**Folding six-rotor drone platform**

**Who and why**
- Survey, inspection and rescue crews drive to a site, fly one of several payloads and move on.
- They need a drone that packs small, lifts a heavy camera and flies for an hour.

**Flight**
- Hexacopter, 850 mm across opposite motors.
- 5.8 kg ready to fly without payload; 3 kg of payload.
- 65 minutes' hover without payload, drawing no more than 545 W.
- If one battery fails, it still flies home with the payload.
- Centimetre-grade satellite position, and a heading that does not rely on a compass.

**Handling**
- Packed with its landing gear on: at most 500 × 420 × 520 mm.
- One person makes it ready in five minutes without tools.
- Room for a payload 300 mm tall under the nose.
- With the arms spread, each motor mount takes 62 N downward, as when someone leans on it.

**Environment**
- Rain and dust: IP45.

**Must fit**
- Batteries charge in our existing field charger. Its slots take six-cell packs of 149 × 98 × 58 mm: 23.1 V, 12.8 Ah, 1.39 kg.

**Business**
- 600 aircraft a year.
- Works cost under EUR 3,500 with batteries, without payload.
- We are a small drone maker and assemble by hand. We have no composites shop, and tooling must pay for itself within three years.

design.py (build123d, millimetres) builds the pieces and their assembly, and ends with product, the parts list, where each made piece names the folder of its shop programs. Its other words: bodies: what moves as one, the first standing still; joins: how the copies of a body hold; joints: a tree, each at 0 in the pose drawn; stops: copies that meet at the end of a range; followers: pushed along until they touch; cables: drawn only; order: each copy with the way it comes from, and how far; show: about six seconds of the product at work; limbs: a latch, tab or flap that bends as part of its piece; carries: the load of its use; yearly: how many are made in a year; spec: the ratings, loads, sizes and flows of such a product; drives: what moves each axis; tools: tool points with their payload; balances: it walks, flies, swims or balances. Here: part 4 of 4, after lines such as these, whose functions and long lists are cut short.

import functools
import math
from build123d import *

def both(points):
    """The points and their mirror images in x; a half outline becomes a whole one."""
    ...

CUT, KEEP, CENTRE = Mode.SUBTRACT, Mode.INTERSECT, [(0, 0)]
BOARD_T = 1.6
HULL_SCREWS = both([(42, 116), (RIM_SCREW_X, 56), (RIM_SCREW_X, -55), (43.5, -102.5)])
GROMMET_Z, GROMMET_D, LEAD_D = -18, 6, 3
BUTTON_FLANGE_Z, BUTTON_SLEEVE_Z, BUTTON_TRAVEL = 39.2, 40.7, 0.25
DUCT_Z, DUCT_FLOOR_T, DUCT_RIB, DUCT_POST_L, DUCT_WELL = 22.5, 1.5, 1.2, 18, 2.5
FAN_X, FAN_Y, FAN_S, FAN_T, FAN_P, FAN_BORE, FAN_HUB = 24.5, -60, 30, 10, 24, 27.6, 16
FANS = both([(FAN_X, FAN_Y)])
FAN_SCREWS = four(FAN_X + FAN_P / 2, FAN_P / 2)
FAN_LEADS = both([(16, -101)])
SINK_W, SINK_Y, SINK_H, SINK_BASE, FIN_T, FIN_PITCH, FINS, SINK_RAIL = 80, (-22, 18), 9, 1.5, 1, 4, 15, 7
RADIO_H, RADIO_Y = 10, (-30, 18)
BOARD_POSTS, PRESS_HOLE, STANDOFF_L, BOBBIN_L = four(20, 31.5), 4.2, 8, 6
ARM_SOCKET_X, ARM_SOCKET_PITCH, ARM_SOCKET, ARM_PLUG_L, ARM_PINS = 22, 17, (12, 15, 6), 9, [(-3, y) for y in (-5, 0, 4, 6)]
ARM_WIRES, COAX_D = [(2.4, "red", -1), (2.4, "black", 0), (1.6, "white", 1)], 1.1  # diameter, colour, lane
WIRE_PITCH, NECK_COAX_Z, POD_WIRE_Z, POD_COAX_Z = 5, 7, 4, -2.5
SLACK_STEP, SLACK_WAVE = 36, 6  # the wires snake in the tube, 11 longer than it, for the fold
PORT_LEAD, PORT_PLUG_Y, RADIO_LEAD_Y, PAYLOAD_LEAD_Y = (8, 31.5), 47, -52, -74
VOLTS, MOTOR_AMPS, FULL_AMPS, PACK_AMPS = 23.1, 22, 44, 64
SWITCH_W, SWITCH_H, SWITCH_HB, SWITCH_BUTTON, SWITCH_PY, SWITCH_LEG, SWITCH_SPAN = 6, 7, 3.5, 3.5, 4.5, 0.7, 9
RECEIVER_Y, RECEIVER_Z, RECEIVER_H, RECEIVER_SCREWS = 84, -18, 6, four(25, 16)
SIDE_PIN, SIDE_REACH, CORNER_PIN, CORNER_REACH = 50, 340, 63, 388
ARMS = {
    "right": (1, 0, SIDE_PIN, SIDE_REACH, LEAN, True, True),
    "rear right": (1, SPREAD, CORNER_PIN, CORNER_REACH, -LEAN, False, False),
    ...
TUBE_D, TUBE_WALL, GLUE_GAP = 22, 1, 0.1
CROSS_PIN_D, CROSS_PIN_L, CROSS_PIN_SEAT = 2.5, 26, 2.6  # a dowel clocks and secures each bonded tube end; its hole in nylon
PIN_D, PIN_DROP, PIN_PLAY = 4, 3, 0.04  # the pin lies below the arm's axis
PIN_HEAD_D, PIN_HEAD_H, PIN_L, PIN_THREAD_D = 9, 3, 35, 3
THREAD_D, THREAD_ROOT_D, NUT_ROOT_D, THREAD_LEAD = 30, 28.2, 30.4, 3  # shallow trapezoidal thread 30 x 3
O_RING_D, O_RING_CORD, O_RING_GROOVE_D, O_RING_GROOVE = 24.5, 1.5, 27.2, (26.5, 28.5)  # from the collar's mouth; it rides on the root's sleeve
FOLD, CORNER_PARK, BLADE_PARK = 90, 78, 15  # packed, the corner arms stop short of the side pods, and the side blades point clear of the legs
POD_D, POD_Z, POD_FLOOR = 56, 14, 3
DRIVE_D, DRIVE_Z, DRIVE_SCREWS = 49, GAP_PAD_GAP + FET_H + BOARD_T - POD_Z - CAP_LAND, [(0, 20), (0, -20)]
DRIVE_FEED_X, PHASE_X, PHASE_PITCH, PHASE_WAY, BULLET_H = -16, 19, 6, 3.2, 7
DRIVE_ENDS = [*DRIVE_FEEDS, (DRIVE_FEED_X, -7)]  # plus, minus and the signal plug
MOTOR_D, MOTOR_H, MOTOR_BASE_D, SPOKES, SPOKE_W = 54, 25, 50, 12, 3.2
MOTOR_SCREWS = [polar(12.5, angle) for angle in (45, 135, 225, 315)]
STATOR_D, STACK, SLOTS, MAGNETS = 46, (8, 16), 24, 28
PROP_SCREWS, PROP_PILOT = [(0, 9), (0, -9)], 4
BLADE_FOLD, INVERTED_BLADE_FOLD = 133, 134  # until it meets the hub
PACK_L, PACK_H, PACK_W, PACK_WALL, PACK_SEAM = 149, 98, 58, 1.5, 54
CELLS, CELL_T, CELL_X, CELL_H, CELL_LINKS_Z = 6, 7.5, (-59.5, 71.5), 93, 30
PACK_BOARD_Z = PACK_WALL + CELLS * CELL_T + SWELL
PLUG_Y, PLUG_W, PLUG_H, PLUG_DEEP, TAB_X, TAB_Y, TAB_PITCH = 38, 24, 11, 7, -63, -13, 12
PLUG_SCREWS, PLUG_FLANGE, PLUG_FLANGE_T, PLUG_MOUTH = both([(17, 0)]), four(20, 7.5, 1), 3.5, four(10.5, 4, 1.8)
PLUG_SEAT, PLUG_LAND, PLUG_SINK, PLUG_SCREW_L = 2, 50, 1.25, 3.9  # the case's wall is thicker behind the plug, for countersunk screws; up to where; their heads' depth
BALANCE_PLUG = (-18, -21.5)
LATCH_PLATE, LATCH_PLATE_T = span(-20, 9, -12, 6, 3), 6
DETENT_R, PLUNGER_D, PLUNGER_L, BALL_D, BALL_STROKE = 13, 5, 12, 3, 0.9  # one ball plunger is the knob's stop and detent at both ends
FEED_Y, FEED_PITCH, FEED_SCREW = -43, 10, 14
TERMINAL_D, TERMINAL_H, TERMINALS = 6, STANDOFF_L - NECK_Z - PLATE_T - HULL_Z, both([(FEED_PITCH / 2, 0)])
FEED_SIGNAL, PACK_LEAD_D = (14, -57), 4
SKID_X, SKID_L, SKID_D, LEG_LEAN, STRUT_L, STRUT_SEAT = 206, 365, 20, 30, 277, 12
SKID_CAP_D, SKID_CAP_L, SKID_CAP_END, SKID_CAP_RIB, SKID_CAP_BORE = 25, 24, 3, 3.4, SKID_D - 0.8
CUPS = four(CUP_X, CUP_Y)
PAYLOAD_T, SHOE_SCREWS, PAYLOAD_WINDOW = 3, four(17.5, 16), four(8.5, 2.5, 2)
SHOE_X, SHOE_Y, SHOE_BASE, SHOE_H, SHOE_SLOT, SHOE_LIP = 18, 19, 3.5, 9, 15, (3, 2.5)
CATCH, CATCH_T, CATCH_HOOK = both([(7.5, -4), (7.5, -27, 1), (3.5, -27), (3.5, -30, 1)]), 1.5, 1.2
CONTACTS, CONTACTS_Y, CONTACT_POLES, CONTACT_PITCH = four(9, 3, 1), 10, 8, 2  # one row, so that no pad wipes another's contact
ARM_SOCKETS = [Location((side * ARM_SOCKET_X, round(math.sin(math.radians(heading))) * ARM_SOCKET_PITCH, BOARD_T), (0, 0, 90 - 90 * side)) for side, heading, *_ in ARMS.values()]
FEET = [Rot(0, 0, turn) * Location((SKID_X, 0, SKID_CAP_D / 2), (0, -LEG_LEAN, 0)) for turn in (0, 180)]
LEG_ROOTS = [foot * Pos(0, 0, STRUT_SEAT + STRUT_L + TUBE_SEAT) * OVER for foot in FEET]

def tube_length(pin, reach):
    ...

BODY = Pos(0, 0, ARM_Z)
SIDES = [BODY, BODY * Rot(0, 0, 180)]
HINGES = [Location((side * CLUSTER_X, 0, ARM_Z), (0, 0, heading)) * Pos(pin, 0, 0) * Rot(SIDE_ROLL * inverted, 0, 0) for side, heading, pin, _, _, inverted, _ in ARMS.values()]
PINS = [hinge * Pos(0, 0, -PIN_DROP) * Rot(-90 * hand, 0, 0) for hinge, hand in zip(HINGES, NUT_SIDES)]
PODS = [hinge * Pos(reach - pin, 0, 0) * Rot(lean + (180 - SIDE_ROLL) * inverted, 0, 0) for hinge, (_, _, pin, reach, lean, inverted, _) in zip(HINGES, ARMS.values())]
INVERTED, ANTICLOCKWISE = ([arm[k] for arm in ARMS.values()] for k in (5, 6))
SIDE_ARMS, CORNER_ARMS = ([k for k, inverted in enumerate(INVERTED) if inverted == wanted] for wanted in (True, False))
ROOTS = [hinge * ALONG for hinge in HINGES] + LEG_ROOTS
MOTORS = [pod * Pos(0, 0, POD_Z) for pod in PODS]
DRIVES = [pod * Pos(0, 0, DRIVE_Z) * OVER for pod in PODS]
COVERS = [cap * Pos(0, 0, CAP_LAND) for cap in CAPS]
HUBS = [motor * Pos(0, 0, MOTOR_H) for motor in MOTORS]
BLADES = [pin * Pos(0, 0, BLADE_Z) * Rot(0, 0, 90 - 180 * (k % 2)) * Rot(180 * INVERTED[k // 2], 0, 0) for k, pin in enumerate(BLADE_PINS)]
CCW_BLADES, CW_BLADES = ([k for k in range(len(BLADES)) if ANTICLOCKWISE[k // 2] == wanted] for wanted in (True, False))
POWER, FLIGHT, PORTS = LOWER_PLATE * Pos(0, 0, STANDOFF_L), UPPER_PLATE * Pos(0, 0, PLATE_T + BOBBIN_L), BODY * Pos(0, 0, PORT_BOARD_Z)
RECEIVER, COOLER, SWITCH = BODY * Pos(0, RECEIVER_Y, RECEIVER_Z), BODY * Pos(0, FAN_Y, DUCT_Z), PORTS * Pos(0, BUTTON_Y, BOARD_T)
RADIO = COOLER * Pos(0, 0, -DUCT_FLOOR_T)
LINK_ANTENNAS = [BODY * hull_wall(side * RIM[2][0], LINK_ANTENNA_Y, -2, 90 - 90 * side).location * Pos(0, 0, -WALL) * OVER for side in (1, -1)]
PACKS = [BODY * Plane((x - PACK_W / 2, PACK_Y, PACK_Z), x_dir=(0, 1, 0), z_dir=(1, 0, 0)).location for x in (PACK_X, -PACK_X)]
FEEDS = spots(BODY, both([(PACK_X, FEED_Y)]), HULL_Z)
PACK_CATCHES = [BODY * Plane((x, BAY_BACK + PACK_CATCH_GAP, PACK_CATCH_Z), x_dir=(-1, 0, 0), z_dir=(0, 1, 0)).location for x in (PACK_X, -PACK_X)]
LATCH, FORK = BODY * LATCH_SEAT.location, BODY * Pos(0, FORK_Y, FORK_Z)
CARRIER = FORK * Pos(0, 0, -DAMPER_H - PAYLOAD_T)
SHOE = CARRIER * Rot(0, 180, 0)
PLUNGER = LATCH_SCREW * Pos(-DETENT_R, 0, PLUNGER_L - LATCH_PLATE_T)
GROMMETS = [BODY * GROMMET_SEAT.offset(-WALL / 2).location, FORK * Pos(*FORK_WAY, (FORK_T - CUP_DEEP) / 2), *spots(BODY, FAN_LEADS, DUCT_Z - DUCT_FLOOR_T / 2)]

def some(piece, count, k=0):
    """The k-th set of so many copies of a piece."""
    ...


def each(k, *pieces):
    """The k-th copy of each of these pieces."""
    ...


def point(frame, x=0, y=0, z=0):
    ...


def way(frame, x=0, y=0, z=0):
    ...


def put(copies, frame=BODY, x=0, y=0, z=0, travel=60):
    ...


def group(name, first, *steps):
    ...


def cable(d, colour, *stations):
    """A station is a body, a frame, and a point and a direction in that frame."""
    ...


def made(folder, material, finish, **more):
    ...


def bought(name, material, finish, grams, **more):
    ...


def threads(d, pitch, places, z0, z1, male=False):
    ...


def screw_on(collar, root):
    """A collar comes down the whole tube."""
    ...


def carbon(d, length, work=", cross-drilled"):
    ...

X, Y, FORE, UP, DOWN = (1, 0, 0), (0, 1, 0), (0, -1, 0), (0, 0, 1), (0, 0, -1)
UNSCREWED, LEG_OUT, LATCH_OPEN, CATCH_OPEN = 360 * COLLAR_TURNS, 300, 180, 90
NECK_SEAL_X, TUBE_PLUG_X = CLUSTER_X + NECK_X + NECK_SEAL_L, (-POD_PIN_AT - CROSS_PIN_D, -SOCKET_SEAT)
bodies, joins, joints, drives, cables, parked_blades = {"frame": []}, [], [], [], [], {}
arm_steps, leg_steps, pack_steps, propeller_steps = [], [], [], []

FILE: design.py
# Supply rails
#   23.1 V (19.8 to 26.4), 24 A hovering, 44 A at full load, 128 A peak: two 6S packs, each through its battery board, plug,
#   socket and screw terminals to a switch on the power board. Closed, it conducts both ways: the packs take the rotors' braking current.
#   12 V 3 A and 5 V 3 A: converters on the power board. 3.3 V: regulators on the flight and drive boards.
# Loads and signals
#   Each motor, 22 A peak: power board with a 25 A fuse for each arm, keyed arm plug, two 16 AWG wires and a signal pair, drive board, three phase leads.
#   At the drive they end in 2 mm bullets and a two-pin plug, which pass every bore of the arm; braid covers them at the hinge
#   The drives read the windings' voltage and brake electrically: there are no encoders or brakes. They stop when their signal ends.
#   Inertial units, compass and barometer: on the flight board, which a flat cable joins to the power board.
#   Power button and ports: port board, flat cable to the flight board. RTK receiver: 5 V and data from the flight board, a coaxial lead to each side pod.
#   Radio: 12 V and data from the power board, two coaxial leads; it feeds both fans. Payload: 12 V and data from the power board.
#   Lamps: one on each drive board, lit in the corner pods only. In the packs, 10 AWG leads join cells, board and plug.
for k, name in enumerate(ARMS):
    hinge, pod, hub, arm, inverted = HINGES[k], PODS[k], HUBS[k], f"{name} arm", INVERTED[k]
    tube, cap, *antenna = each(SIDE_ARMS.index(k), "Side tube", "Antenna cap", "GNSS antenna") if inverted else each(CORNER_ARMS.index(k), "Corner tube", "Lamp lens")
    bung, cover, pad, root_pin, pod_pin = each(k, "Tube plug", "Pod cover", "Gap pad", "Cross pin") + each(len(ROOTS) + k, "Cross pin")
    root, seal, bush, sleeve, housing, board, gasket, base, bell = each(k, "Tube root", "Collar seal", "Arm grommet", "Collar", "Motor pod", "Drive board", "Pod gasket", "Motor base", "Motor bell")
    stator = [base, *each(k, "Motor stator", "Motor winding"), *some("Bearing outer ring", 2, k)]
    rotor = [bell, *each(k, "Motor magnets", "Shaft clip"), *some("Bearing inner ring", 2, k)]
    blades = some("CCW blade", 2, CCW_BLADES.index(2 * k) // 2) if ANTICLOCKWISE[k] else some("CW blade", 2, CW_BLADES.index(2 * k) // 2)
    bodies[arm] = [root, root_pin, bush, tube, bung, housing, pod_pin, board, gasket, cover, pad, cap, *antenna, *stator, *some("Drive screw", 2, k),
                   *[c for piece in ("Motor sleeve", "Motor screw", "Pod screw") for c in some(piece, 4, k)]]
    bodies[f"{name} collar"] = [sleeve, seal]
    bodies[f"{name} rotor"] = rotor + each(k, "Lower hub bar", "Upper hub bar") + [c for piece in ("Hub screw", "Blade pin", "Blade screw", "Blade washer", "Wave washer") for c in some(piece, 2, k)]
    joins += [[bush, root, "press"], [bung, tube, "press"], [tube, root, "glue"], [tube, housing, "glue"], [root_pin, root, "press"], [pod_pin, housing, "glue"],
              *[[copy, housing, "press"] for copy in some("Motor sleeve", 4, k)], *[[copy, cover, "glue"] for copy in (pad, cap, *antenna)]]
    parked = {f"{name} blade {n}": FOLD + aside * BLADE_PARK * inverted for n, aside in ((1, 1), (2, -1))}
    parked_blades |= parked
    # The collar's thread on the stub draws its cone onto the root's, and the root onto the stub's end; the O-ring's drag keeps it from shaking loose
    joints += [
        {"name": f"{name} fold", "type": "hinge", "on": "frame", "moves": arm, "at": point(hinge, z=-PIN_DROP), "axis": way(hinge, y=1), "range": [0, FOLD],
         "after": {f"{name} collar": UNSCREWED, **(parked if inverted else {})}, "holds_by": [sleeve, root]},
        {"name": f"{name} collar", "type": "screw", "on": arm, "moves": f"{name} collar", "at": point(hinge), "axis": way(hinge, x=1), "pitch": THREAD_LEAD,
         "range": [0, UNSCREWED], "comes_out": True, "holds_by": [seal, root]},
        {"name": f"{name} rotor", "type": "hinge", "on": arm, "moves": f"{name} rotor", "at": point(MOTORS[k], z=10), "axis": way(pod, z=1 if ANTICLOCKWISE[k] != inverted else -1)},
    ]
    for n, blade in enumerate(blades):
        bodies[f"{name} blade {n + 1}"] = [blade]
        further = INVERTED_BLADE_FOLD if inverted else BLADE_FOLD
        joints.append({"name": f"{name} blade {n + 1}", "type": "hinge", "on": f"{name} rotor", "moves": f"{name} blade {n + 1}", "at": point(BLADES[2 * k + n]),
                       "axis": way(pod, z=1 - 2 * n), "range": [-further, BLADE_FOLD] if n else [-BLADE_FOLD, further], "holds_by": [some("Wave washer", 2, k)[n], blade]})
    drives.append({"joint": f"{name} rotor", "by": [base, bell], "rated": 0.35, "peak": 0.6, "speed": 39600, "brake": False})  # 14.4 N at 4750 rpm and 0.27 N m, 28 N at 6600 rpm and 0.53 N m
    plug, mouth, (side, _, pin, *_) = POWER * ARM_SOCKETS[k], ARM_SOCKET[0] / 2 + ARM_PLUG_L, ARMS[name]
    slack = [(40 + n * SLACK_STEP, SLACK_WAVE * (-1) ** n) for n in range(1, 6)]
    for d, colour, lane in ARM_WIRES:
        high = 2.7 if lane else 4
        cables.append(cable(d, colour, *[("frame", plug, (x, WIRE_PITCH * lane, ARM_SOCKET[2] / 2), X) for x in (mouth, NECK_SEAL_X - ARM_SOCKET_X)],
                            ("frame", plug, (mouth + 34, 3 * lane, 4), X), ("frame", hinge, (36 - pin, 3 * lane, high), X), ("frame", hinge, (-6, 3 * lane, high), X),
                            *[(arm, hinge, (x, 2.3 * lane, high), X) for x in (12, 40)], *[(arm, hinge, (x, 2.5 * lane, z), X) for x, z in slack],
                            *[(arm, pod, (x, WIRE_PITCH * lane, POD_WIRE_Z), X) for x in TUBE_PLUG_X], (arm, DRIVES[k], (*DRIVE_ENDS[lane + 1], -BULLET_H), UP)))
    for colour, lane in (("yellow", -1), ("blue", 0), ("black", 1)):
        y = PHASE_PITCH * lane  # they cross the pod, so that the board comes out far enough to unplug them
        cables.append(cable(2, colour, *[(arm, pod, (-PHASE_X, y, z), DOWN) for z in (POD_Z + STACK[0] - 2.4, POD_Z - POD_FLOOR)],
                            *[(arm, pod, (x, y, POD_WIRE_Z), X) for x in (-11, 10)], (arm, pod, (PHASE_X, y, DRIVE_Z + BULLET_H), DOWN)))
    if inverted:
        cables.append(cable(COAX_D, "grey", ("frame", RECEIVER, (side * 12, -12, RECEIVER_H), UP), ("frame", BODY, (side * 12, 50, 6), FORE),
                            ("frame", BODY, (side * 12, 20, 6), FORE), *[("frame", BODY, (side * x, 0, NECK_COAX_Z), (side, 0, 0)) for x in (32, NECK_SEAL_X)],
                            ("frame", hinge, (-22, 0, NECK_COAX_Z), X), ("frame", hinge, (-2, 0, 2), X), *[(arm, hinge, (x, 0, 2), X) for x in (12, 40)],
                            *[(arm, hinge, (x, 0, z - 2.2), X) for x, z in slack], *[(arm, pod, (x, 0, POD_COAX_Z), X) for x in TUBE_PLUG_X],
                            (arm, pod, (-23.5, 0, DRIVE_Z + 1), DOWN), (arm, COVERS[k], (-19, 0, -0.8), X), (arm, COVERS[k], (-5, 0, 0), (1, 0, 0.3))))
    arm_steps += [
        group(arm, root, put(bush, hinge, x=1), put(tube, hinge, x=1), put(root_pin, hinge, y=1)),
        put(f"@{arm}", hinge, x=1), put(each(k, "Hinge pin"), PINS[k], z=-1, travel=PIN_L + 1),
        *[put(copy, PINS[k], z=1, travel=8) for copy in each(k, "Pin washer", "Hinge spring washer", "Hinge nut")],
        group(f"{name} collar", sleeve, put(seal, hinge, x=-1)), screw_on(f"@{name} collar", ROOTS[k]), put(bung, hinge, x=1),
        group(f"{name} pod", housing, put(some("Motor sleeve", 4, k), pod, z=1), put(stator + rotor, pod, z=1), put(some("Motor screw", 4, k), pod, z=-1)),
        put(f"@{name} pod", hinge, x=1), put(pod_pin, pod, y=1), put(board, pod, z=-1), put(some("Drive screw", 2, k), pod, z=-1), put(gasket, pod, z=-1),
        group(f"{name} cover", cover, put(pad, pod, z=1), *[put(copy, pod, z=-1) for copy in (*antenna, cap)]),
        put(f"@{name} cover", pod, z=-1), put(some("Pod screw", 4, k), pod, z=-1),
    ]
    propeller_steps += [
        group(f"{name} propeller", f"Lower hub bar-{k + 1}", put(some("Blade washer", 2, k), hub, z=1), put(blades, hub, z=1), put(some("Wave washer", 2, k), hub, z=1),
              put(each(k, "Upper hub bar"), hub, z=1), put(some("Blade pin", 2, k), hub, z=1), put(some("Blade screw", 2, k), hub, z=-1)),
        put(f"@{name} propeller", hub, z=1, travel=20), put(some("Hub screw", 2, k), hub, z=1),
    ]

for k, name in enumerate(("right", "left")):
    foot, pack, leg = FEET[k], PACKS[k], f"{name} leg"
    root, seal, sleeve, root_pin, tee_pin = each(len(ARMS) + k, "Tube root", "Collar seal", "Collar", "Cross pin") + each(len(ROOTS) + len(PODS) + k, "Cross pin")
    strut, tee, skid, impeller = each(k, "Leg strut", "T fitting", "Skid tube", "Fan rotor")
    case, lid, keypad, cells, board, plug = each(k, "Battery case", "Battery lid", "Gauge keypad", "Cell stack", "Battery board", "Battery plug")
    pads, plug_screws = some("Cell pad", 2, k), some("Plug screw", 2, k)
    bodies |= {leg: [root, root_pin, strut, tee, tee_pin, skid, *some("Skid cap", 2, k)], f"{leg} collar": [sleeve, seal],
               f"{name} battery": [case, lid, keypad, cells, board, plug, *pads, *plug_screws], f"{name} fan": [impeller],
               f"{name} pack catch": each(k, "Pack catch")}
    joins += [[strut, root, "glue"], [strut, tee, "glue"], [skid, tee, "glue"], *[[cap, skid, "press"] for cap in some("Skid cap", 2, k)],
              [root_pin, root, "press"], [tee_pin, tee, "glue"], [*each(k, "Socket gasket", "Battery socket"), "glue"],
              [lid, case, "glue"], [cells, case, "glue"], *[[pad, cells, "glue"] for pad in pads], [lid, board, "stake"],
              [f"Link antenna-{k + 1}", "Hull-1", "glue"], [f"Vent membrane-{k + 1}", "Top cover-1", "glue"], *[[copy, f"Arm cluster-{k + 1}", "glue"] for copy in some("Frame sleeve", 4, k)],
              *[[copy, f"Arm cluster-{k + 1}", "press"] for copy in (*some("Bay insert", 2, k), f"Rim insert-{len(HULL_SCREWS) + k + 1}")]]
    joints += [
        {"name": leg, "type": "slide", "on": "frame", "moves": leg, "at": point(LEG_ROOTS[k]), "axis": way(foot, z=-1), "range": [0, LEG_OUT],
         "comes_out": True, "lifted": True, "after": {f"{leg} collar": UNSCREWED}, "holds_by": [sleeve, root]},
        {"name": f"{leg} collar", "type": "screw", "on": leg, "moves": f"{leg} collar", "at": point(LEG_ROOTS[k]), "axis": way(foot, z=-1), "pitch": THREAD_LEAD,
         "range": [0, UNSCREWED], "comes_out": True, "holds_by": [seal, root]},
        {"name": f"{name} battery", "type": "slide", "on": "frame", "moves": f"{name} battery", "at": point(pack, z=PACK_W / 2), "axis": Y, "range": [0, PACK_L + 10],
         "comes_out": True, "after": {"battery latch": LATCH_OPEN, f"{name} pack catch": CATCH_OPEN}},
        {"name": f"{name} pack catch", "type": "hinge", "on": "frame", "moves": f"{name} pack catch", "at": point(PACK_CATCHES[k]), "axis": Y,
         "holds_by": [f"Hinge spring washer-{len(ARMS) + k + 1}", f"Pack catch-{k + 1}"]},
        {"name": f"{name} fan", "type": "hinge", "on": "frame", "moves": f"{name} fan", "at": point(BODY, *FANS[k], DUCT_Z + SINK_H + FAN_T / 2), "axis": UP},
    ]
    for colour, lane in (("red", -1), ("black", 1)):
        cables += [
            cable(PACK_LEAD_D, colour, *[(f"{name} battery", pack, (TAB_X, TAB_Y + lane * TAB_PITCH / 2, z), UP) for z in (PACK_WALL + CELL_LINKS_Z, PACK_BOARD_Z)]),
            cable(PACK_LEAD_D, colour, (f"{name} battery", pack, (PLUG_DEEP - PACK_L / 2, PLUG_Y - PLUG_H / 2, PACK_W / 2 + lane * FEED_PITCH / 2), (0.3, -1, 0)),
                  (f"{name} battery", pack, (TAB_X, -TAB_Y + lane * TAB_PITCH / 2, PACK_BOARD_Z), UP)),
        ]
    side = 1 - 2 * k
    cables += [
        cable(1.6, "white", ("frame", FEEDS[k], (0, -3.4, TERMINAL_H / 2), FORE), ("frame", FEEDS[k], (-side * 8, -45, TERMINAL_H / 2), (-side, 0, 0)),
              ("frame", POWER, (side * FEED_SIGNAL[0], FEED_SIGNAL[1] - 12, -11), Y), ("frame", POWER, (side * FEED_SIGNAL[0], FEED_SIGNAL[1], -4), UP)),
        cable(1, "white", *[(f"{name} battery", pack, (x, y, PACK_BOARD_Z + z), toward)
                            for x, y, z, toward in ((CELL_X[0], -27.5, -10, (-1, 0, 0)), (CELL_X[0], -27.5, 2, X), (BALANCE_PLUG[0] - 6, -27.5, 3, X), (*BALANCE_PLUG, 3, Y))]),
        cable(1.6, "white", (f"{name} battery", pack, (PLUG_DEEP + 2 - PACK_L / 2, PLUG_Y, PACK_W / 2), (1, -2, 0)), (f"{name} battery", pack, (TAB_X, 0, PACK_BOARD_Z), UP)),
        cable(LEAD_D, "black", ("frame", BODY, (side * FAN_X, FAN_Y - FAN_S / 2, DUCT_Z + SINK_H + 2), FORE),
              *[("frame", BODY, (*FAN_LEADS[k], z), DOWN) for z in (DUCT_Z + 1, DUCT_Z - 3)], ("frame", RADIO, (side * 10, -31, -RADIO_H - 9), Y), ("frame", RADIO, (side * 10, -21, -RADIO_H), UP)),
        cable(COAX_D, "grey", ("frame", RADIO, (-side * 33, 2 * side - 8, -RADIO_H), DOWN), ("frame", BODY, (0, 2 * side - 72, 8.5), (side, 0, 0)),
              ("frame", BODY, (side * 45, -56, 4), (side, 0, 0)), ("frame", BODY, (side * 53, -68, 0), FORE), ("frame", LINK_ANTENNAS[k], (0, 0, 0.8), DOWN)),
    ]
    leg_steps += [
        group(leg, root, put(strut, foot, z=-1), put(root_pin, foot, y=1)), put(f"@{leg}", foot, z=-1),
        group(f"{leg} collar", sleeve, put(seal, foot, z=1)), screw_on(f"@{leg} collar", LEG_ROOTS[k]),
        group(f"{name} skid", tee, put(skid, foot, y=1, travel=220), *[put(cap, foot, y=end) for cap, end in zip(some("Skid cap", 2, k), (1, -1))]),
        put(f"@{name} skid", foot, z=-1, travel=90), put(tee_pin, foot, y=1, travel=30),
    ]
    pack_steps += [
        group(f"{name} lid", lid, put(keypad, pack, z=-1), put(board, pack, z=-1)),
        group(f"{name} battery", case, put(plug, pack, x=1) | {"path": [list(Vector(way(pack, x=1)) * 10), list(Vector(way(pack, z=1)) * 60)]},
              put(plug_screws, pack, x=-1), *[put(copies, pack, z=1) for copies in (cells, pads, f"@{name} lid")]),
        put(f"@{name} battery", y=1, travel=PACK_L + 20),
    ]

# The leads to the cover and the flight board lie in loops, so that each lifts far enough for a hand to reach the plugs
cables += [
    cable(0.5, "white", ("frame", POWER, (0, 0, BOARD_T), UP), ("frame", BODY, (0, -8, 6), FORE), ("frame", BODY, (0, -23, 11), UP), ("frame", BODY, (0, -7, 15), Y), ("frame", FLIGHT, (0, 0, 0), UP)),
    cable(0.5, "white", ("frame", FLIGHT, (*PORT_LEAD, BOARD_T + 0.5), Y), ("frame", BODY, (PORT_LEAD[0], 95, 14), Y), ("frame", BODY, (PORT_LEAD[0], 103, 22), UP),
          *[("frame", PORTS, (PORT_LEAD[0], y, -0.5), FORE) for y in (95, PORT_PLUG_Y)]),
    cable(2.5, "black", ("frame", FLIGHT, (-PORT_LEAD[0], PORT_LEAD[1], BOARD_T + 1.5), Y), ("frame", BODY, (-PORT_LEAD[0], 58, 22), (0, 1, -0.5)), ("frame", RECEIVER, (0, -8, RECEIVER_H), DOWN)),
    cable(LEAD_D, "black", ("frame", POWER, (0, RADIO_LEAD_Y, BOARD_T), UP), ("frame", BODY, (-10, -59, 4), (-1, -1, 0)), ("frame", BODY, (-30, -88, -3), FORE),
          ("frame", BODY, (0, -107, -6), X), ("frame", BODY, (25, -90, -1), Y), ("frame", RADIO, (25, -18, -RADIO_H), UP)),
    cable(LEAD_D, "black", ("frame", POWER, (0, PAYLOAD_LEAD_Y, BOARD_T + 1.7), FORE), *[("frame", GROMMETS[0], (0, 0, z), UP) for z in (-5, 1)],
          *[("frame", GROMMETS[1], (0, 0, z), DOWN) for z in (3, -2)],  # then a loop, for the dampers' travel
          *[("frame", CARRIER, (x, y, PAYLOAD_T + 3), toward) for x, y, toward in ((10, -5, (1, -0.5, 0)), (27, 4, Y), (10, 14, (-1, -0.3, 0)))], ("frame", CARRIER, (0, CONTACTS_Y, 0), (-1, 0, -1.5))),
]
bodies |= {"battery latch": ["Battery latch-1"], "latch detent": ["Plunger ball-1"], "power button": ["Power button-1", "Switch plunger-1"]}
joints += [
    {"name": "battery latch", "type": "hinge", "on": "frame", "moves": "battery latch", "at": point(LATCH, z=3), "axis": way(LATCH, z=1), "range": [0, LATCH_OPEN],
     "holds_by": ["Plunger ball-1", "Battery latch-1"]},
    {"name": "latch detent", "type": "slide", "on": "frame", "moves": "latch detent", "at": point(PLUNGER), "axis": way(PLUNGER, z=-1), "range": [0, BALL_STROKE]},
    {"name": "power button", "type": "slide", "on": "frame", "moves": "power button", "at": point(SWITCH, z=SWITCH_H), "axis": DOWN, "range": [0, BUTTON_TRAVEL]},
]
# Nylon is abraded and primed before it is bonded, and the cross pins go in while the epoxy is wet
# Neutral-curing (alkoxy) silicone sealant, not drawn, beds the clusters and battery sockets in the hull and heat sink, radio and posts on the duct floor, and closes round the phase leads
# A bead of it at each end of the nose grille joins the duct floor's front edge and the duct gasket's tip to the top cover, down to the cover's rim
joins += [
    *[[copy, "Hull-1", "press"] for copy in some("Rim insert", 8) + some("Frame insert", 8) + some("Fork insert", 4)],
    *[[copy, "Frame plate-1", "press"] for copy in some("Standoff", 4)], *[[copy, "Frame plate-2", "press"] for copy in some("Clinch nut", 4)],
    *[[copy, "Power board-1", "solder"] for copy in some("Arm socket", 6)], *[[copy, plate, "snap"] for copy in some("Damper", 4) for plate in ("Nose fork-1", "Payload plate-1")],
    ["Right port flap-1", "Top cover-1", "snap"], ["Left port flap-1", "Top cover-1", "snap"], ["Nose grille-1", "Duct floor-1", "glue"],
    ["Latch plate-1", "Hull-1", "glue"], *[[*each(k, "Neck seal", "Arm cluster"), "press"] for k in range(len(SIDES))],
    *[[*each(k, "Safety pin", "Damper"), "press"] for k in range(len(CUPS))], ["Switch body-1", "Port board-1", "solder"], ["Power button-1", "Switch plunger-1", "press"],
]
order = [
    {"put": ["Hull-1"]}, put(some("Rim insert", 8) + some("Frame insert", 8), z=1), put(some("Fork insert", 4), z=-1), put("Grommet-1", y=-1), put("Latch plate-1", LATCH, y=-1),
    put(["Plunger body-1", "Plunger ball-1"], LATCH, z=-1, travel=20), put(some("Battery socket", 2), z=-1), put(some("Socket screw", 4), z=1), put(some("Socket gasket", 2), y=1),
    put(some("Link antenna", 2), z=1), put("RTK receiver-1", z=1), put(some("Receiver screw", 4), z=1),
    group("lower plate", "Frame plate-1", put(some("Standoff", 4), z=-1)), put("@lower plate", z=1),
    group("power board", "Power board-1", put(some("Arm socket", 6) + some("Arm plug", 6), z=1)), put("@power board", z=1), put(some("Board screw", 4) + some("Terminal screw", 4), z=1),

    *[step for k in range(2) for step in (group(f"cluster {k + 1}", f"Arm cluster-{k + 1}", put(f"Rim insert-{len(HULL_SCREWS) + k + 1}", z=1),
                                                put(some("Bay insert", 2, k) + some("Frame sleeve", 4, k), z=-1), put(each(k, "Neck seal"), SIDES[k], x=-1)), put(f"@cluster {k + 1}", z=1))],
    group("upper plate", "Frame plate-2", put(some("Clinch nut", 4), z=-1), put(some("Rubber bobbin", 4), z=1)), put("@upper plate", z=1), put(some("Frame bolt", 8), z=1),
    *arm_steps, put("Flight board-1", z=1), put(some("Board screw", 4, 1), z=1),
    group("carrier", "Payload plate-1", put("Payload contacts-1", z=-1), put("Payload shoe-1", z=-1), put(some("Shoe screw", 4), z=-1)),
    group("fork", "Nose fork-1", put("Grommet-2", z=1), put("Nose cap-1", z=1), put(some("Nose cap screw", 2), z=-1), put(some("Damper", 4), z=-1), put("@carrier", z=-1),
          put(some("Safety pin", 4), z=1), put(some("Safety clip", 4), x=-1, travel=10), put(some("Safety washer", 4), z=-1), put(some("Safety clip", 4, 1), x=-1, travel=10)),
    put("@fork", y=-1) | {"path": [[0, -3, 0], [0, 0, -60]]}, put(some("Fork screw", 4), z=-1),
    group("yoke", "Leg socket-1", put("Leg socket-2", x=-1), put("Leg tie-1", y=-1), put(some("Tie bolt", 4), y=-1), put("Leg tie-2", y=1), put(some("Tie nut", 4), y=1)),
    group("bay", "Battery bay-1", put("@yoke", z=-1), put(some("Yoke screw", 4), z=1, travel=120), put(some("Yoke nut", 4), z=-1)),
    put("@bay", z=-1), put(some("Bay screw", 4), z=-1, travel=160), *leg_steps,
    group("cover", "Top cover-1", put(["Right port flap-1", "Left port flap-1"], z=1), put(some("Vent membrane", 2), z=-1),
          group("ports", "Port board-1", put(["Switch body-1", "Switch plunger-1"], z=1), put("Power button-1", z=1)), put("@ports", z=-1), put(some("Port board screw", 6), z=-1),
          group("cooler", "Duct floor-1", put(some("Duct post", 4) + some("Grommet", 2, 1) + ["Duct gasket-1"], z=1), put(some("Duct nut", 4), z=-1), put("Nose grille-1", y=-1),
                put("Radio module-1", z=-1), put("Heat sink-1", z=1), put(some("Fan frame", 2) + some("Fan rotor", 2), z=1), put(some("Fan screw", 4), z=1)),
          put("@cooler", z=-1), put(some("Duct screw", 4), z=1)),
    put("Cover gasket-1", z=1), put("@cover", z=1), put(some("Rim screw", 10), z=1), *propeller_steps, *pack_steps,
    *[put(copy, LATCH, z=1) for copy in ("Latch washer-1", "Battery latch-1", "Latch screw-1")],
    put(some("Pack catch", 2), y=1), put([f"Hinge spring washer-{len(ARMS) + k + 1}" for k in range(2)], y=1), put(some("Catch screw", 2), y=1), put(some("Catch nut", 2), y=-1, travel=15),
]

NYLON, SHELL, BLACK, GREY = "PA6-GF30", "PC-ABS", "#1c1c1d plastic", "#414143 plastic"
MOTOR, FAN = "brushless outrunner motor 5008, 340 KV, 26 V 22 A, shaft 5", "axial fan 30 x 30 x 10, 12 V 0.8 W, 7 m3/h, IP55"
ARM_CONNECTOR, POWER_SWITCH = "keyed connector XT30 (2+2), 30 A peak", "tactile switch 6 x 6 x 7, surface mount, 1.6 N"
BALL_PLUNGER = "ball plunger M5 x 12, slot, stainless steel, strong spring, 15 to 22 N"
product = {
    "name": "Folding hexacopter 850",
    "yearly": 600,
    "pieces": {
        "Hull": made("hull", SHELL, "#2b2b2c plastic"),
        "Top cover": made("top_cover", SHELL, GREY),
        "Cover gasket": made("cover_gasket", "foam", "black rubber"),  # the gaskets are closed-cell silicone foam
        "Duct gasket": made("duct_gasket", "foam", "black rubber"),
        "Right port flap": made("right_port_flap", "silicone", "#2e2e2f plastic"),
        "Left port flap": made("left_port_flap", "silicone", "#2e2e2f plastic"),
        "Power button": made("power_button", "silicone", "#a8a8a8 plastic"),
        "Nose grille": made("nose_grille", SHELL, GREY),
        "Duct floor": made("duct_floor", "aluminium 6061-T6", "aluminium"),
        "Heat sink": made("heat_sink", "aluminium 6063-T6", "aluminium"),
        "Frame plate": made("frame_plate", "aluminium 6061-T6", "aluminium"),
        "Power board": made("power_board", "FR4", "green plastic"),
        "Flight board": made("flight_board", "FR4", "green plastic"),
        "Port board": made("port_board", "FR4", "green plastic"),
        "Drive board": made("drive_board", "FR4", "green plastic"),
        "Battery board": made("battery_board", "FR4", "green plastic"),
        "Arm cluster": made("arm_cluster", NYLON, "#303031 plastic"),
        "Neck seal": made("neck_seal", "silicone", "black rubber"),
        "Tube plug": made("tube_plug", "silicone", "black rubber"),
        "Tube root": made("tube_root", "aluminium 6061-T6", "black anodised"),
        "Hinge pin": made("hinge_pin", "stainless steel 420", "stainless steel"),
        "Collar": made("collar", NYLON, BLACK),
        "Motor pod": made("motor_pod", NYLON, BLACK),
        "Pod gasket": made("pod_gasket", "foam", "black rubber"),
        "Pod cover": made("pod_cover", "aluminium 6061-T6", "dark grey anodised"),
        "Lamp lens": made("lamp_lens", "PC", "clear"),
        "Antenna cap": made("antenna_cap", "PC", "#242425 plastic"),
        "Lower hub bar": made("lower_hub_bar", "aluminium 7075-T6", "black anodised"),
        "Upper hub bar": made("upper_hub_bar", "aluminium 7075-T6", "black anodised"),
        "Blade pin": made("blade_pin", "stainless steel 304", "stainless steel"),
        "CCW blade": made("ccw_blade", NYLON, "#222223 plastic"),
        "CW blade": made("cw_blade", NYLON, "#222223 plastic"),
        "Battery bay": made("battery_bay", NYLON, BLACK),
        "Battery case": made("battery_case", "PC-ABS V0", "#2f2f2f plastic"),
        "Battery lid": made("battery_lid", "PC-ABS V0", "#2f2f2f plastic", set=True),
        "Gauge keypad": made("gauge_keypad", "silicone", "#55705a plastic"),
        "Cell pad": made("cell_pad", "foam", "black rubber"),
        "Socket gasket": made("socket_gasket", "foam", "black rubber"),
        "Battery latch": made("battery_latch", NYLON, "#262627 plastic"),
        "Latch plate": made("latch_plate", "aluminium 6061-T6", "aluminium"),
        "Pack catch": made("pack_catch", "aluminium 6061-T6", "black anodised"),
        "Leg socket": made("leg_socket", NYLON, BLACK),
        "Leg tie": made("leg_tie", "aluminium 6061-T6", "black anodised"),
        "T fitting": made("t_fitting", NYLON, BLACK),
        "Skid cap": made("skid_cap", "rubber EPDM", "black rubber"),
        "Nose fork": made("nose_fork", "aluminium 7075-T6", "dark grey anodised"),
        "Nose cap": made("nose_cap", SHELL, GREY),
        "Damper": made("damper", "silicone", "black rubber"),
        "Safety pin": made("safety_pin", "aluminium 6061-T6", "dark grey anodised"),
        "Payload plate": made("payload_plate", "aluminium 7075-T6", "dark grey anodised"),
        "Payload shoe": made("payload_shoe", "acetal (POM)", GREY),
        "Corner tube": carbon(TUBE_D, tube_length(CORNER_PIN, CORNER_REACH)),
        "Side tube": carbon(TUBE_D, tube_length(SIDE_PIN, SIDE_REACH)),
        "Leg strut": carbon(TUBE_D, STRUT_L),
        "Skid tube": carbon(SKID_D, SKID_L - 2 * SKID_CAP_END, ""),
        "Motor base": bought(MOTOR, "aluminium", "black anodised", 15, threads=threads(3, 0.5, MOTOR_SCREWS, 0, 5)),
        "Motor stator": bought(MOTOR, "electrical steel", "#151516 paint", 38),
        "Motor winding": bought(MOTOR, "copper", "#20140d paint", 24),
        "Motor bell": bought(MOTOR, "aluminium and steel", "black anodised", 33, threads=threads(3, 0.5, PROP_SCREWS, MOTOR_H, MOTOR_H - 6)),
        "Motor magnets": bought(MOTOR, "neodymium", "nickel", 16),
        "Bearing outer ring": bought(MOTOR, "bearing steel", "steel", 1.3),
        "Bearing inner ring": bought(MOTOR, "bearing steel", "steel", 0.6),
        "Shaft clip": bought(MOTOR, "spring steel", "steel", 0.13),
        "Fan frame": bought(FAN, "PBT", "black plastic", 5.2),
        "Fan rotor": bought(FAN, "PBT", "dark grey plastic", 3.6),
        "Radio module": bought("radio and video link module 2.4 and 5.8 GHz, 12 V 8 W", "aluminium", "aluminium", 48, threads=threads(3, 0.5, FAN_SCREWS, 0, -7)),
        "RTK receiver": bought("dual-antenna RTK receiver module, 5 V 1 W", "FR4 and tinplate", "nickel", 14),
        "GNSS antenna": bought("helical multi-band GNSS antenna 22 x 42", "polyimide on FR4", "copper", 10),
        "Link antenna": bought("self-adhesive printed antenna 2.4 and 5.8 GHz, 34 x 12", "FR4", "black plastic", 0.8),
        "Vent membrane": bought("self-adhesive vent membrane 15 x 40, IP67", "fabric", "black fabric", 0.1),
        "Cell stack": bought("lithium-ion pouch cells 6S1P, 23.1 V 12.8 Ah, with thermistor and balance lead", "lithium-ion cells", "aluminium", 1245),
        "Battery plug": bought("blade battery connector, female, panel mount, flange 3.5 thick, 2 x 70 A and 2 signals", "PA6", "black plastic", 7,
                               threads=threads(2.5, 0.45, PLUG_SCREWS, PLUG_SEAT, PLUG_SEAT + PLUG_FLANGE_T)),
        "Battery socket": bought("blade battery connector, male, panel mount, potted to IP67, 2 x 70 A on M3 terminals, signal lead with plug", "PA6 and brass", "black plastic", 19,
                                 threads=threads(3, 0.5, both([(FEED_SCREW, 0)]), 0, -9) + threads(3, 0.5, TERMINALS, TERMINAL_H, TERMINAL_H - 6)),
        "Arm socket": bought(ARM_CONNECTOR, "PA6 and brass", "yellow plastic", 1.3),
        "Arm plug": bought(ARM_CONNECTOR, "PA6 and brass", "yellow plastic", 1.2),
        "Payload contacts": bought("leaf spring contact block, 8 poles in a row, pitch 2, 3 A", "PA6 and brass", "gold", 1),
        "Switch body": bought(POWER_SWITCH, "PA6", "black plastic", 0.25),
        "Switch plunger": bought(POWER_SWITCH, "acetal", "grey plastic", 0.05),
        "Rubber bobbin": bought("anti-vibration standoff M3, 6.5 x 6", "steel and rubber", "black rubber", 0.8, threads=threads(3, 0.5, CENTRE, 0, -4, True) + threads(3, 0.5, CENTRE, BOBBIN_L, 1.5)),
        "Duct post": bought("male-female hexagon standoff M2 x 18 + 4", "aluminium", "aluminium", 0.7, threads=threads(2, 0.4, CENTRE, 0, -4, True) + threads(2, 0.4, CENTRE, DUCT_POST_L, DUCT_POST_L - 7)),
        "Grommet": bought("rubber grommet for a 6 mm hole, bore 2.5, panel 1.5 to 2", "rubber EPDM", "black rubber", 0.2),
        "Arm grommet": bought("push-in rubber cable sleeve for a 14 mm hole, bore 10", "rubber EPDM", "black rubber", 1),
        "Gap pad": bought("self-adhesive thermal gap pad 35 x 6.5 x 1.5, 3 W/mK", "silicone", "grey rubber", 1),
        "Frame sleeve": bought("compression limiter 3.2 x 5 x 29", "aluminium", "aluminium", 0.9),
        "Motor sleeve": bought("compression limiter 3.2 x 4.5 x 3", "aluminium", "aluminium", 0.06),
        "Plunger body": bought(BALL_PLUNGER, "stainless steel", "stainless steel", 1.4, threads=threads(PLUNGER_D, 0.8, CENTRE, 0, -PLUNGER_L, True)),
        "Plunger ball": bought(BALL_PLUNGER, "hardened steel", "hardened steel", 0.11),
        "Wave washer": bought("wave spring washer 5.3 x 10 x 0.25, 1 free, 25 N at 0.6", "stainless spring steel", "stainless steel", 0.11, flexible=True),
        "Hinge spring washer": bought("disc spring 8 x 3.2 x 0.5, 0.7 free, 350 N at 0.55", "stainless spring steel", "stainless steel", 0.17, flexible=True),
        "Latch washer": bought("plastic washer 5.3 x 15 x 0.5", "acetal", "black plastic", 0.11),
        "Pin washer": bought("thick washer DIN 7349 M3, 9 x 1", "stainless steel", "stainless steel", 0.44),
        "Safety washer": bought("large washer ISO7093 M4, 12 x 1", "stainless steel", "stainless steel", 0.8),
        "Latch screw": bought("low-head shoulder screw 5 x 8, M4 x 6", "stainless steel", "blackened steel", 3, threads=threads(4, 0.7, CENTRE, 0, -LATCH_PLATE_T, True)),
        "Plug screw": bought("countersunk screw M2.5 x 5, hexagon socket", "stainless steel", "blackened steel", 0.2, threads=threads(2.5, 0.45, CENTRE, 0, -PLUG_SCREW_L, True)),
        # Machine screws without a lock nut have a locking patch, and screws through a sealed wall a sealing coat under the head
        **{piece: {"bought": size, "material": "stainless steel", "finish": "blackened steel"} for piece, size in {
            "Rim screw": "ISO4762 M2.5x8", "Fan screw": "ISO7380 M3x25", "Duct screw": "ISO4762 M2x8", "Frame bolt": "ISO4762 M3x40", "Hub screw": "ISO4762 M3x8",
            "Bay screw": "ISO4762 M3x8", "Shoe screw": "ISO4762 M2.5x12", "Board screw": "ISO7380 M3x5", "Blade screw": "ISO7380 M3x5", "Motor screw": "ISO7380 M3x8",
            "Socket screw": "ISO7380 M3x8", "Yoke screw": "ISO7380 M3x12", "Fork screw": "ISO7380 M3x10", "Port board screw": "TAPPING 2.2x6.5",
            "Receiver screw": "TAPPING 2.2x6.5", "Drive screw": "TAPPING 2.2x6.5", "Pod screw": "TAPPING 2.2x9.5", "Nose cap screw": "TAPPING 2.2x9.5", "Tie bolt": "ISO4762 M4x16",
            "Catch screw": "ISO7380 M3x12", "Terminal screw": "ISO7380 M3x6"}.items()},
        **{piece: {"bought": size, "material": "stainless steel", "finish": "stainless steel"} for piece, size in {
            "Hinge nut": "ISO10511 M3", "Tie nut": "ISO10511 M4", "Yoke nut": "ISO10511 M3", "Catch nut": "ISO10511 M3", "Standoff": "STANDOFF M3x8", "Clinch nut": "CLINCH M3",
            "Duct nut": "ISO4032 M2", "Safety clip": "DIN6799 3.2", "Cross pin": f"ISO2338 {CROSS_PIN_D}x{CROSS_PIN_L}"}.items()},
        **{piece: {"bought": size} for piece, size in {
            "Rim insert": "INSERT M2.5x5", "Frame insert": "INSERT M3x5", "Bay insert": "INSERT M3x5", "Fork insert": "INSERT M3x5",
            "Blade washer": "NYLON M5", "Collar seal": f"ORING {O_RING_D}x{O_RING_CORD}"}.items()},
    },
    "bodies": bodies,
    "joins": joins,
    "joints": joints,
    "drives": drives,
    "stops": [{"joint": "battery latch", "at": end, "between": ["Battery latch-1", "Plunger body-1"]} for end in (0, LATCH_OPEN)],
    "followers": [{"joint": "latch detent", "between": ["Plunger ball-1", "Battery latch-1"], "toward": -1}],
    "limbs": [{"name": "payload catch", "of": "Payload shoe-1", "box": [[-CATCH[0][0] - 0.5, CATCH[3][1] - 1, 1], [CATCH[0][0] + 0.5, CATCH[0][1] - 1, SHOE_H]],
               "at": point(SHOE, 0, CATCH[0][1] - 1, SHOE_BASE - CATCH_T / 2), "axis": (-1, 0, 0), "range": [0, 7]}],
    "tools": [{"on": "Payload shoe-1", "at": point(SHOE, z=SHOE_H), "payload_kg": 3}],
    "carries": [{"on": ["Payload shoe-1"], "newtons": 30}],
    "balances": True,
    "cables": cables,
    "order": order,
    "show": [
        {"move": {f"{name} rotor": 2160 for name in ARMS} | {"right fan": 2160, "left fan": 2160}, "seconds": 3, "steady": True},
        {"move": parked_blades | {f"{name} collar": UNSCREWED for name in ARMS}, "seconds": 1.2},
        {"move": {f"{name} fold": FOLD if inverted else CORNER_PARK for name, inverted in zip(ARMS, INVERTED)}, "seconds": 1.8},
    ],
    "spec": {"grams": 5800, "volts": VOLTS, "watts": 545, "run_hours": 1.08, "ip": 45, "loads": [{"on": "Motor pod-5", "newtons": 62, "way": [0, 0, -1]}]},
}
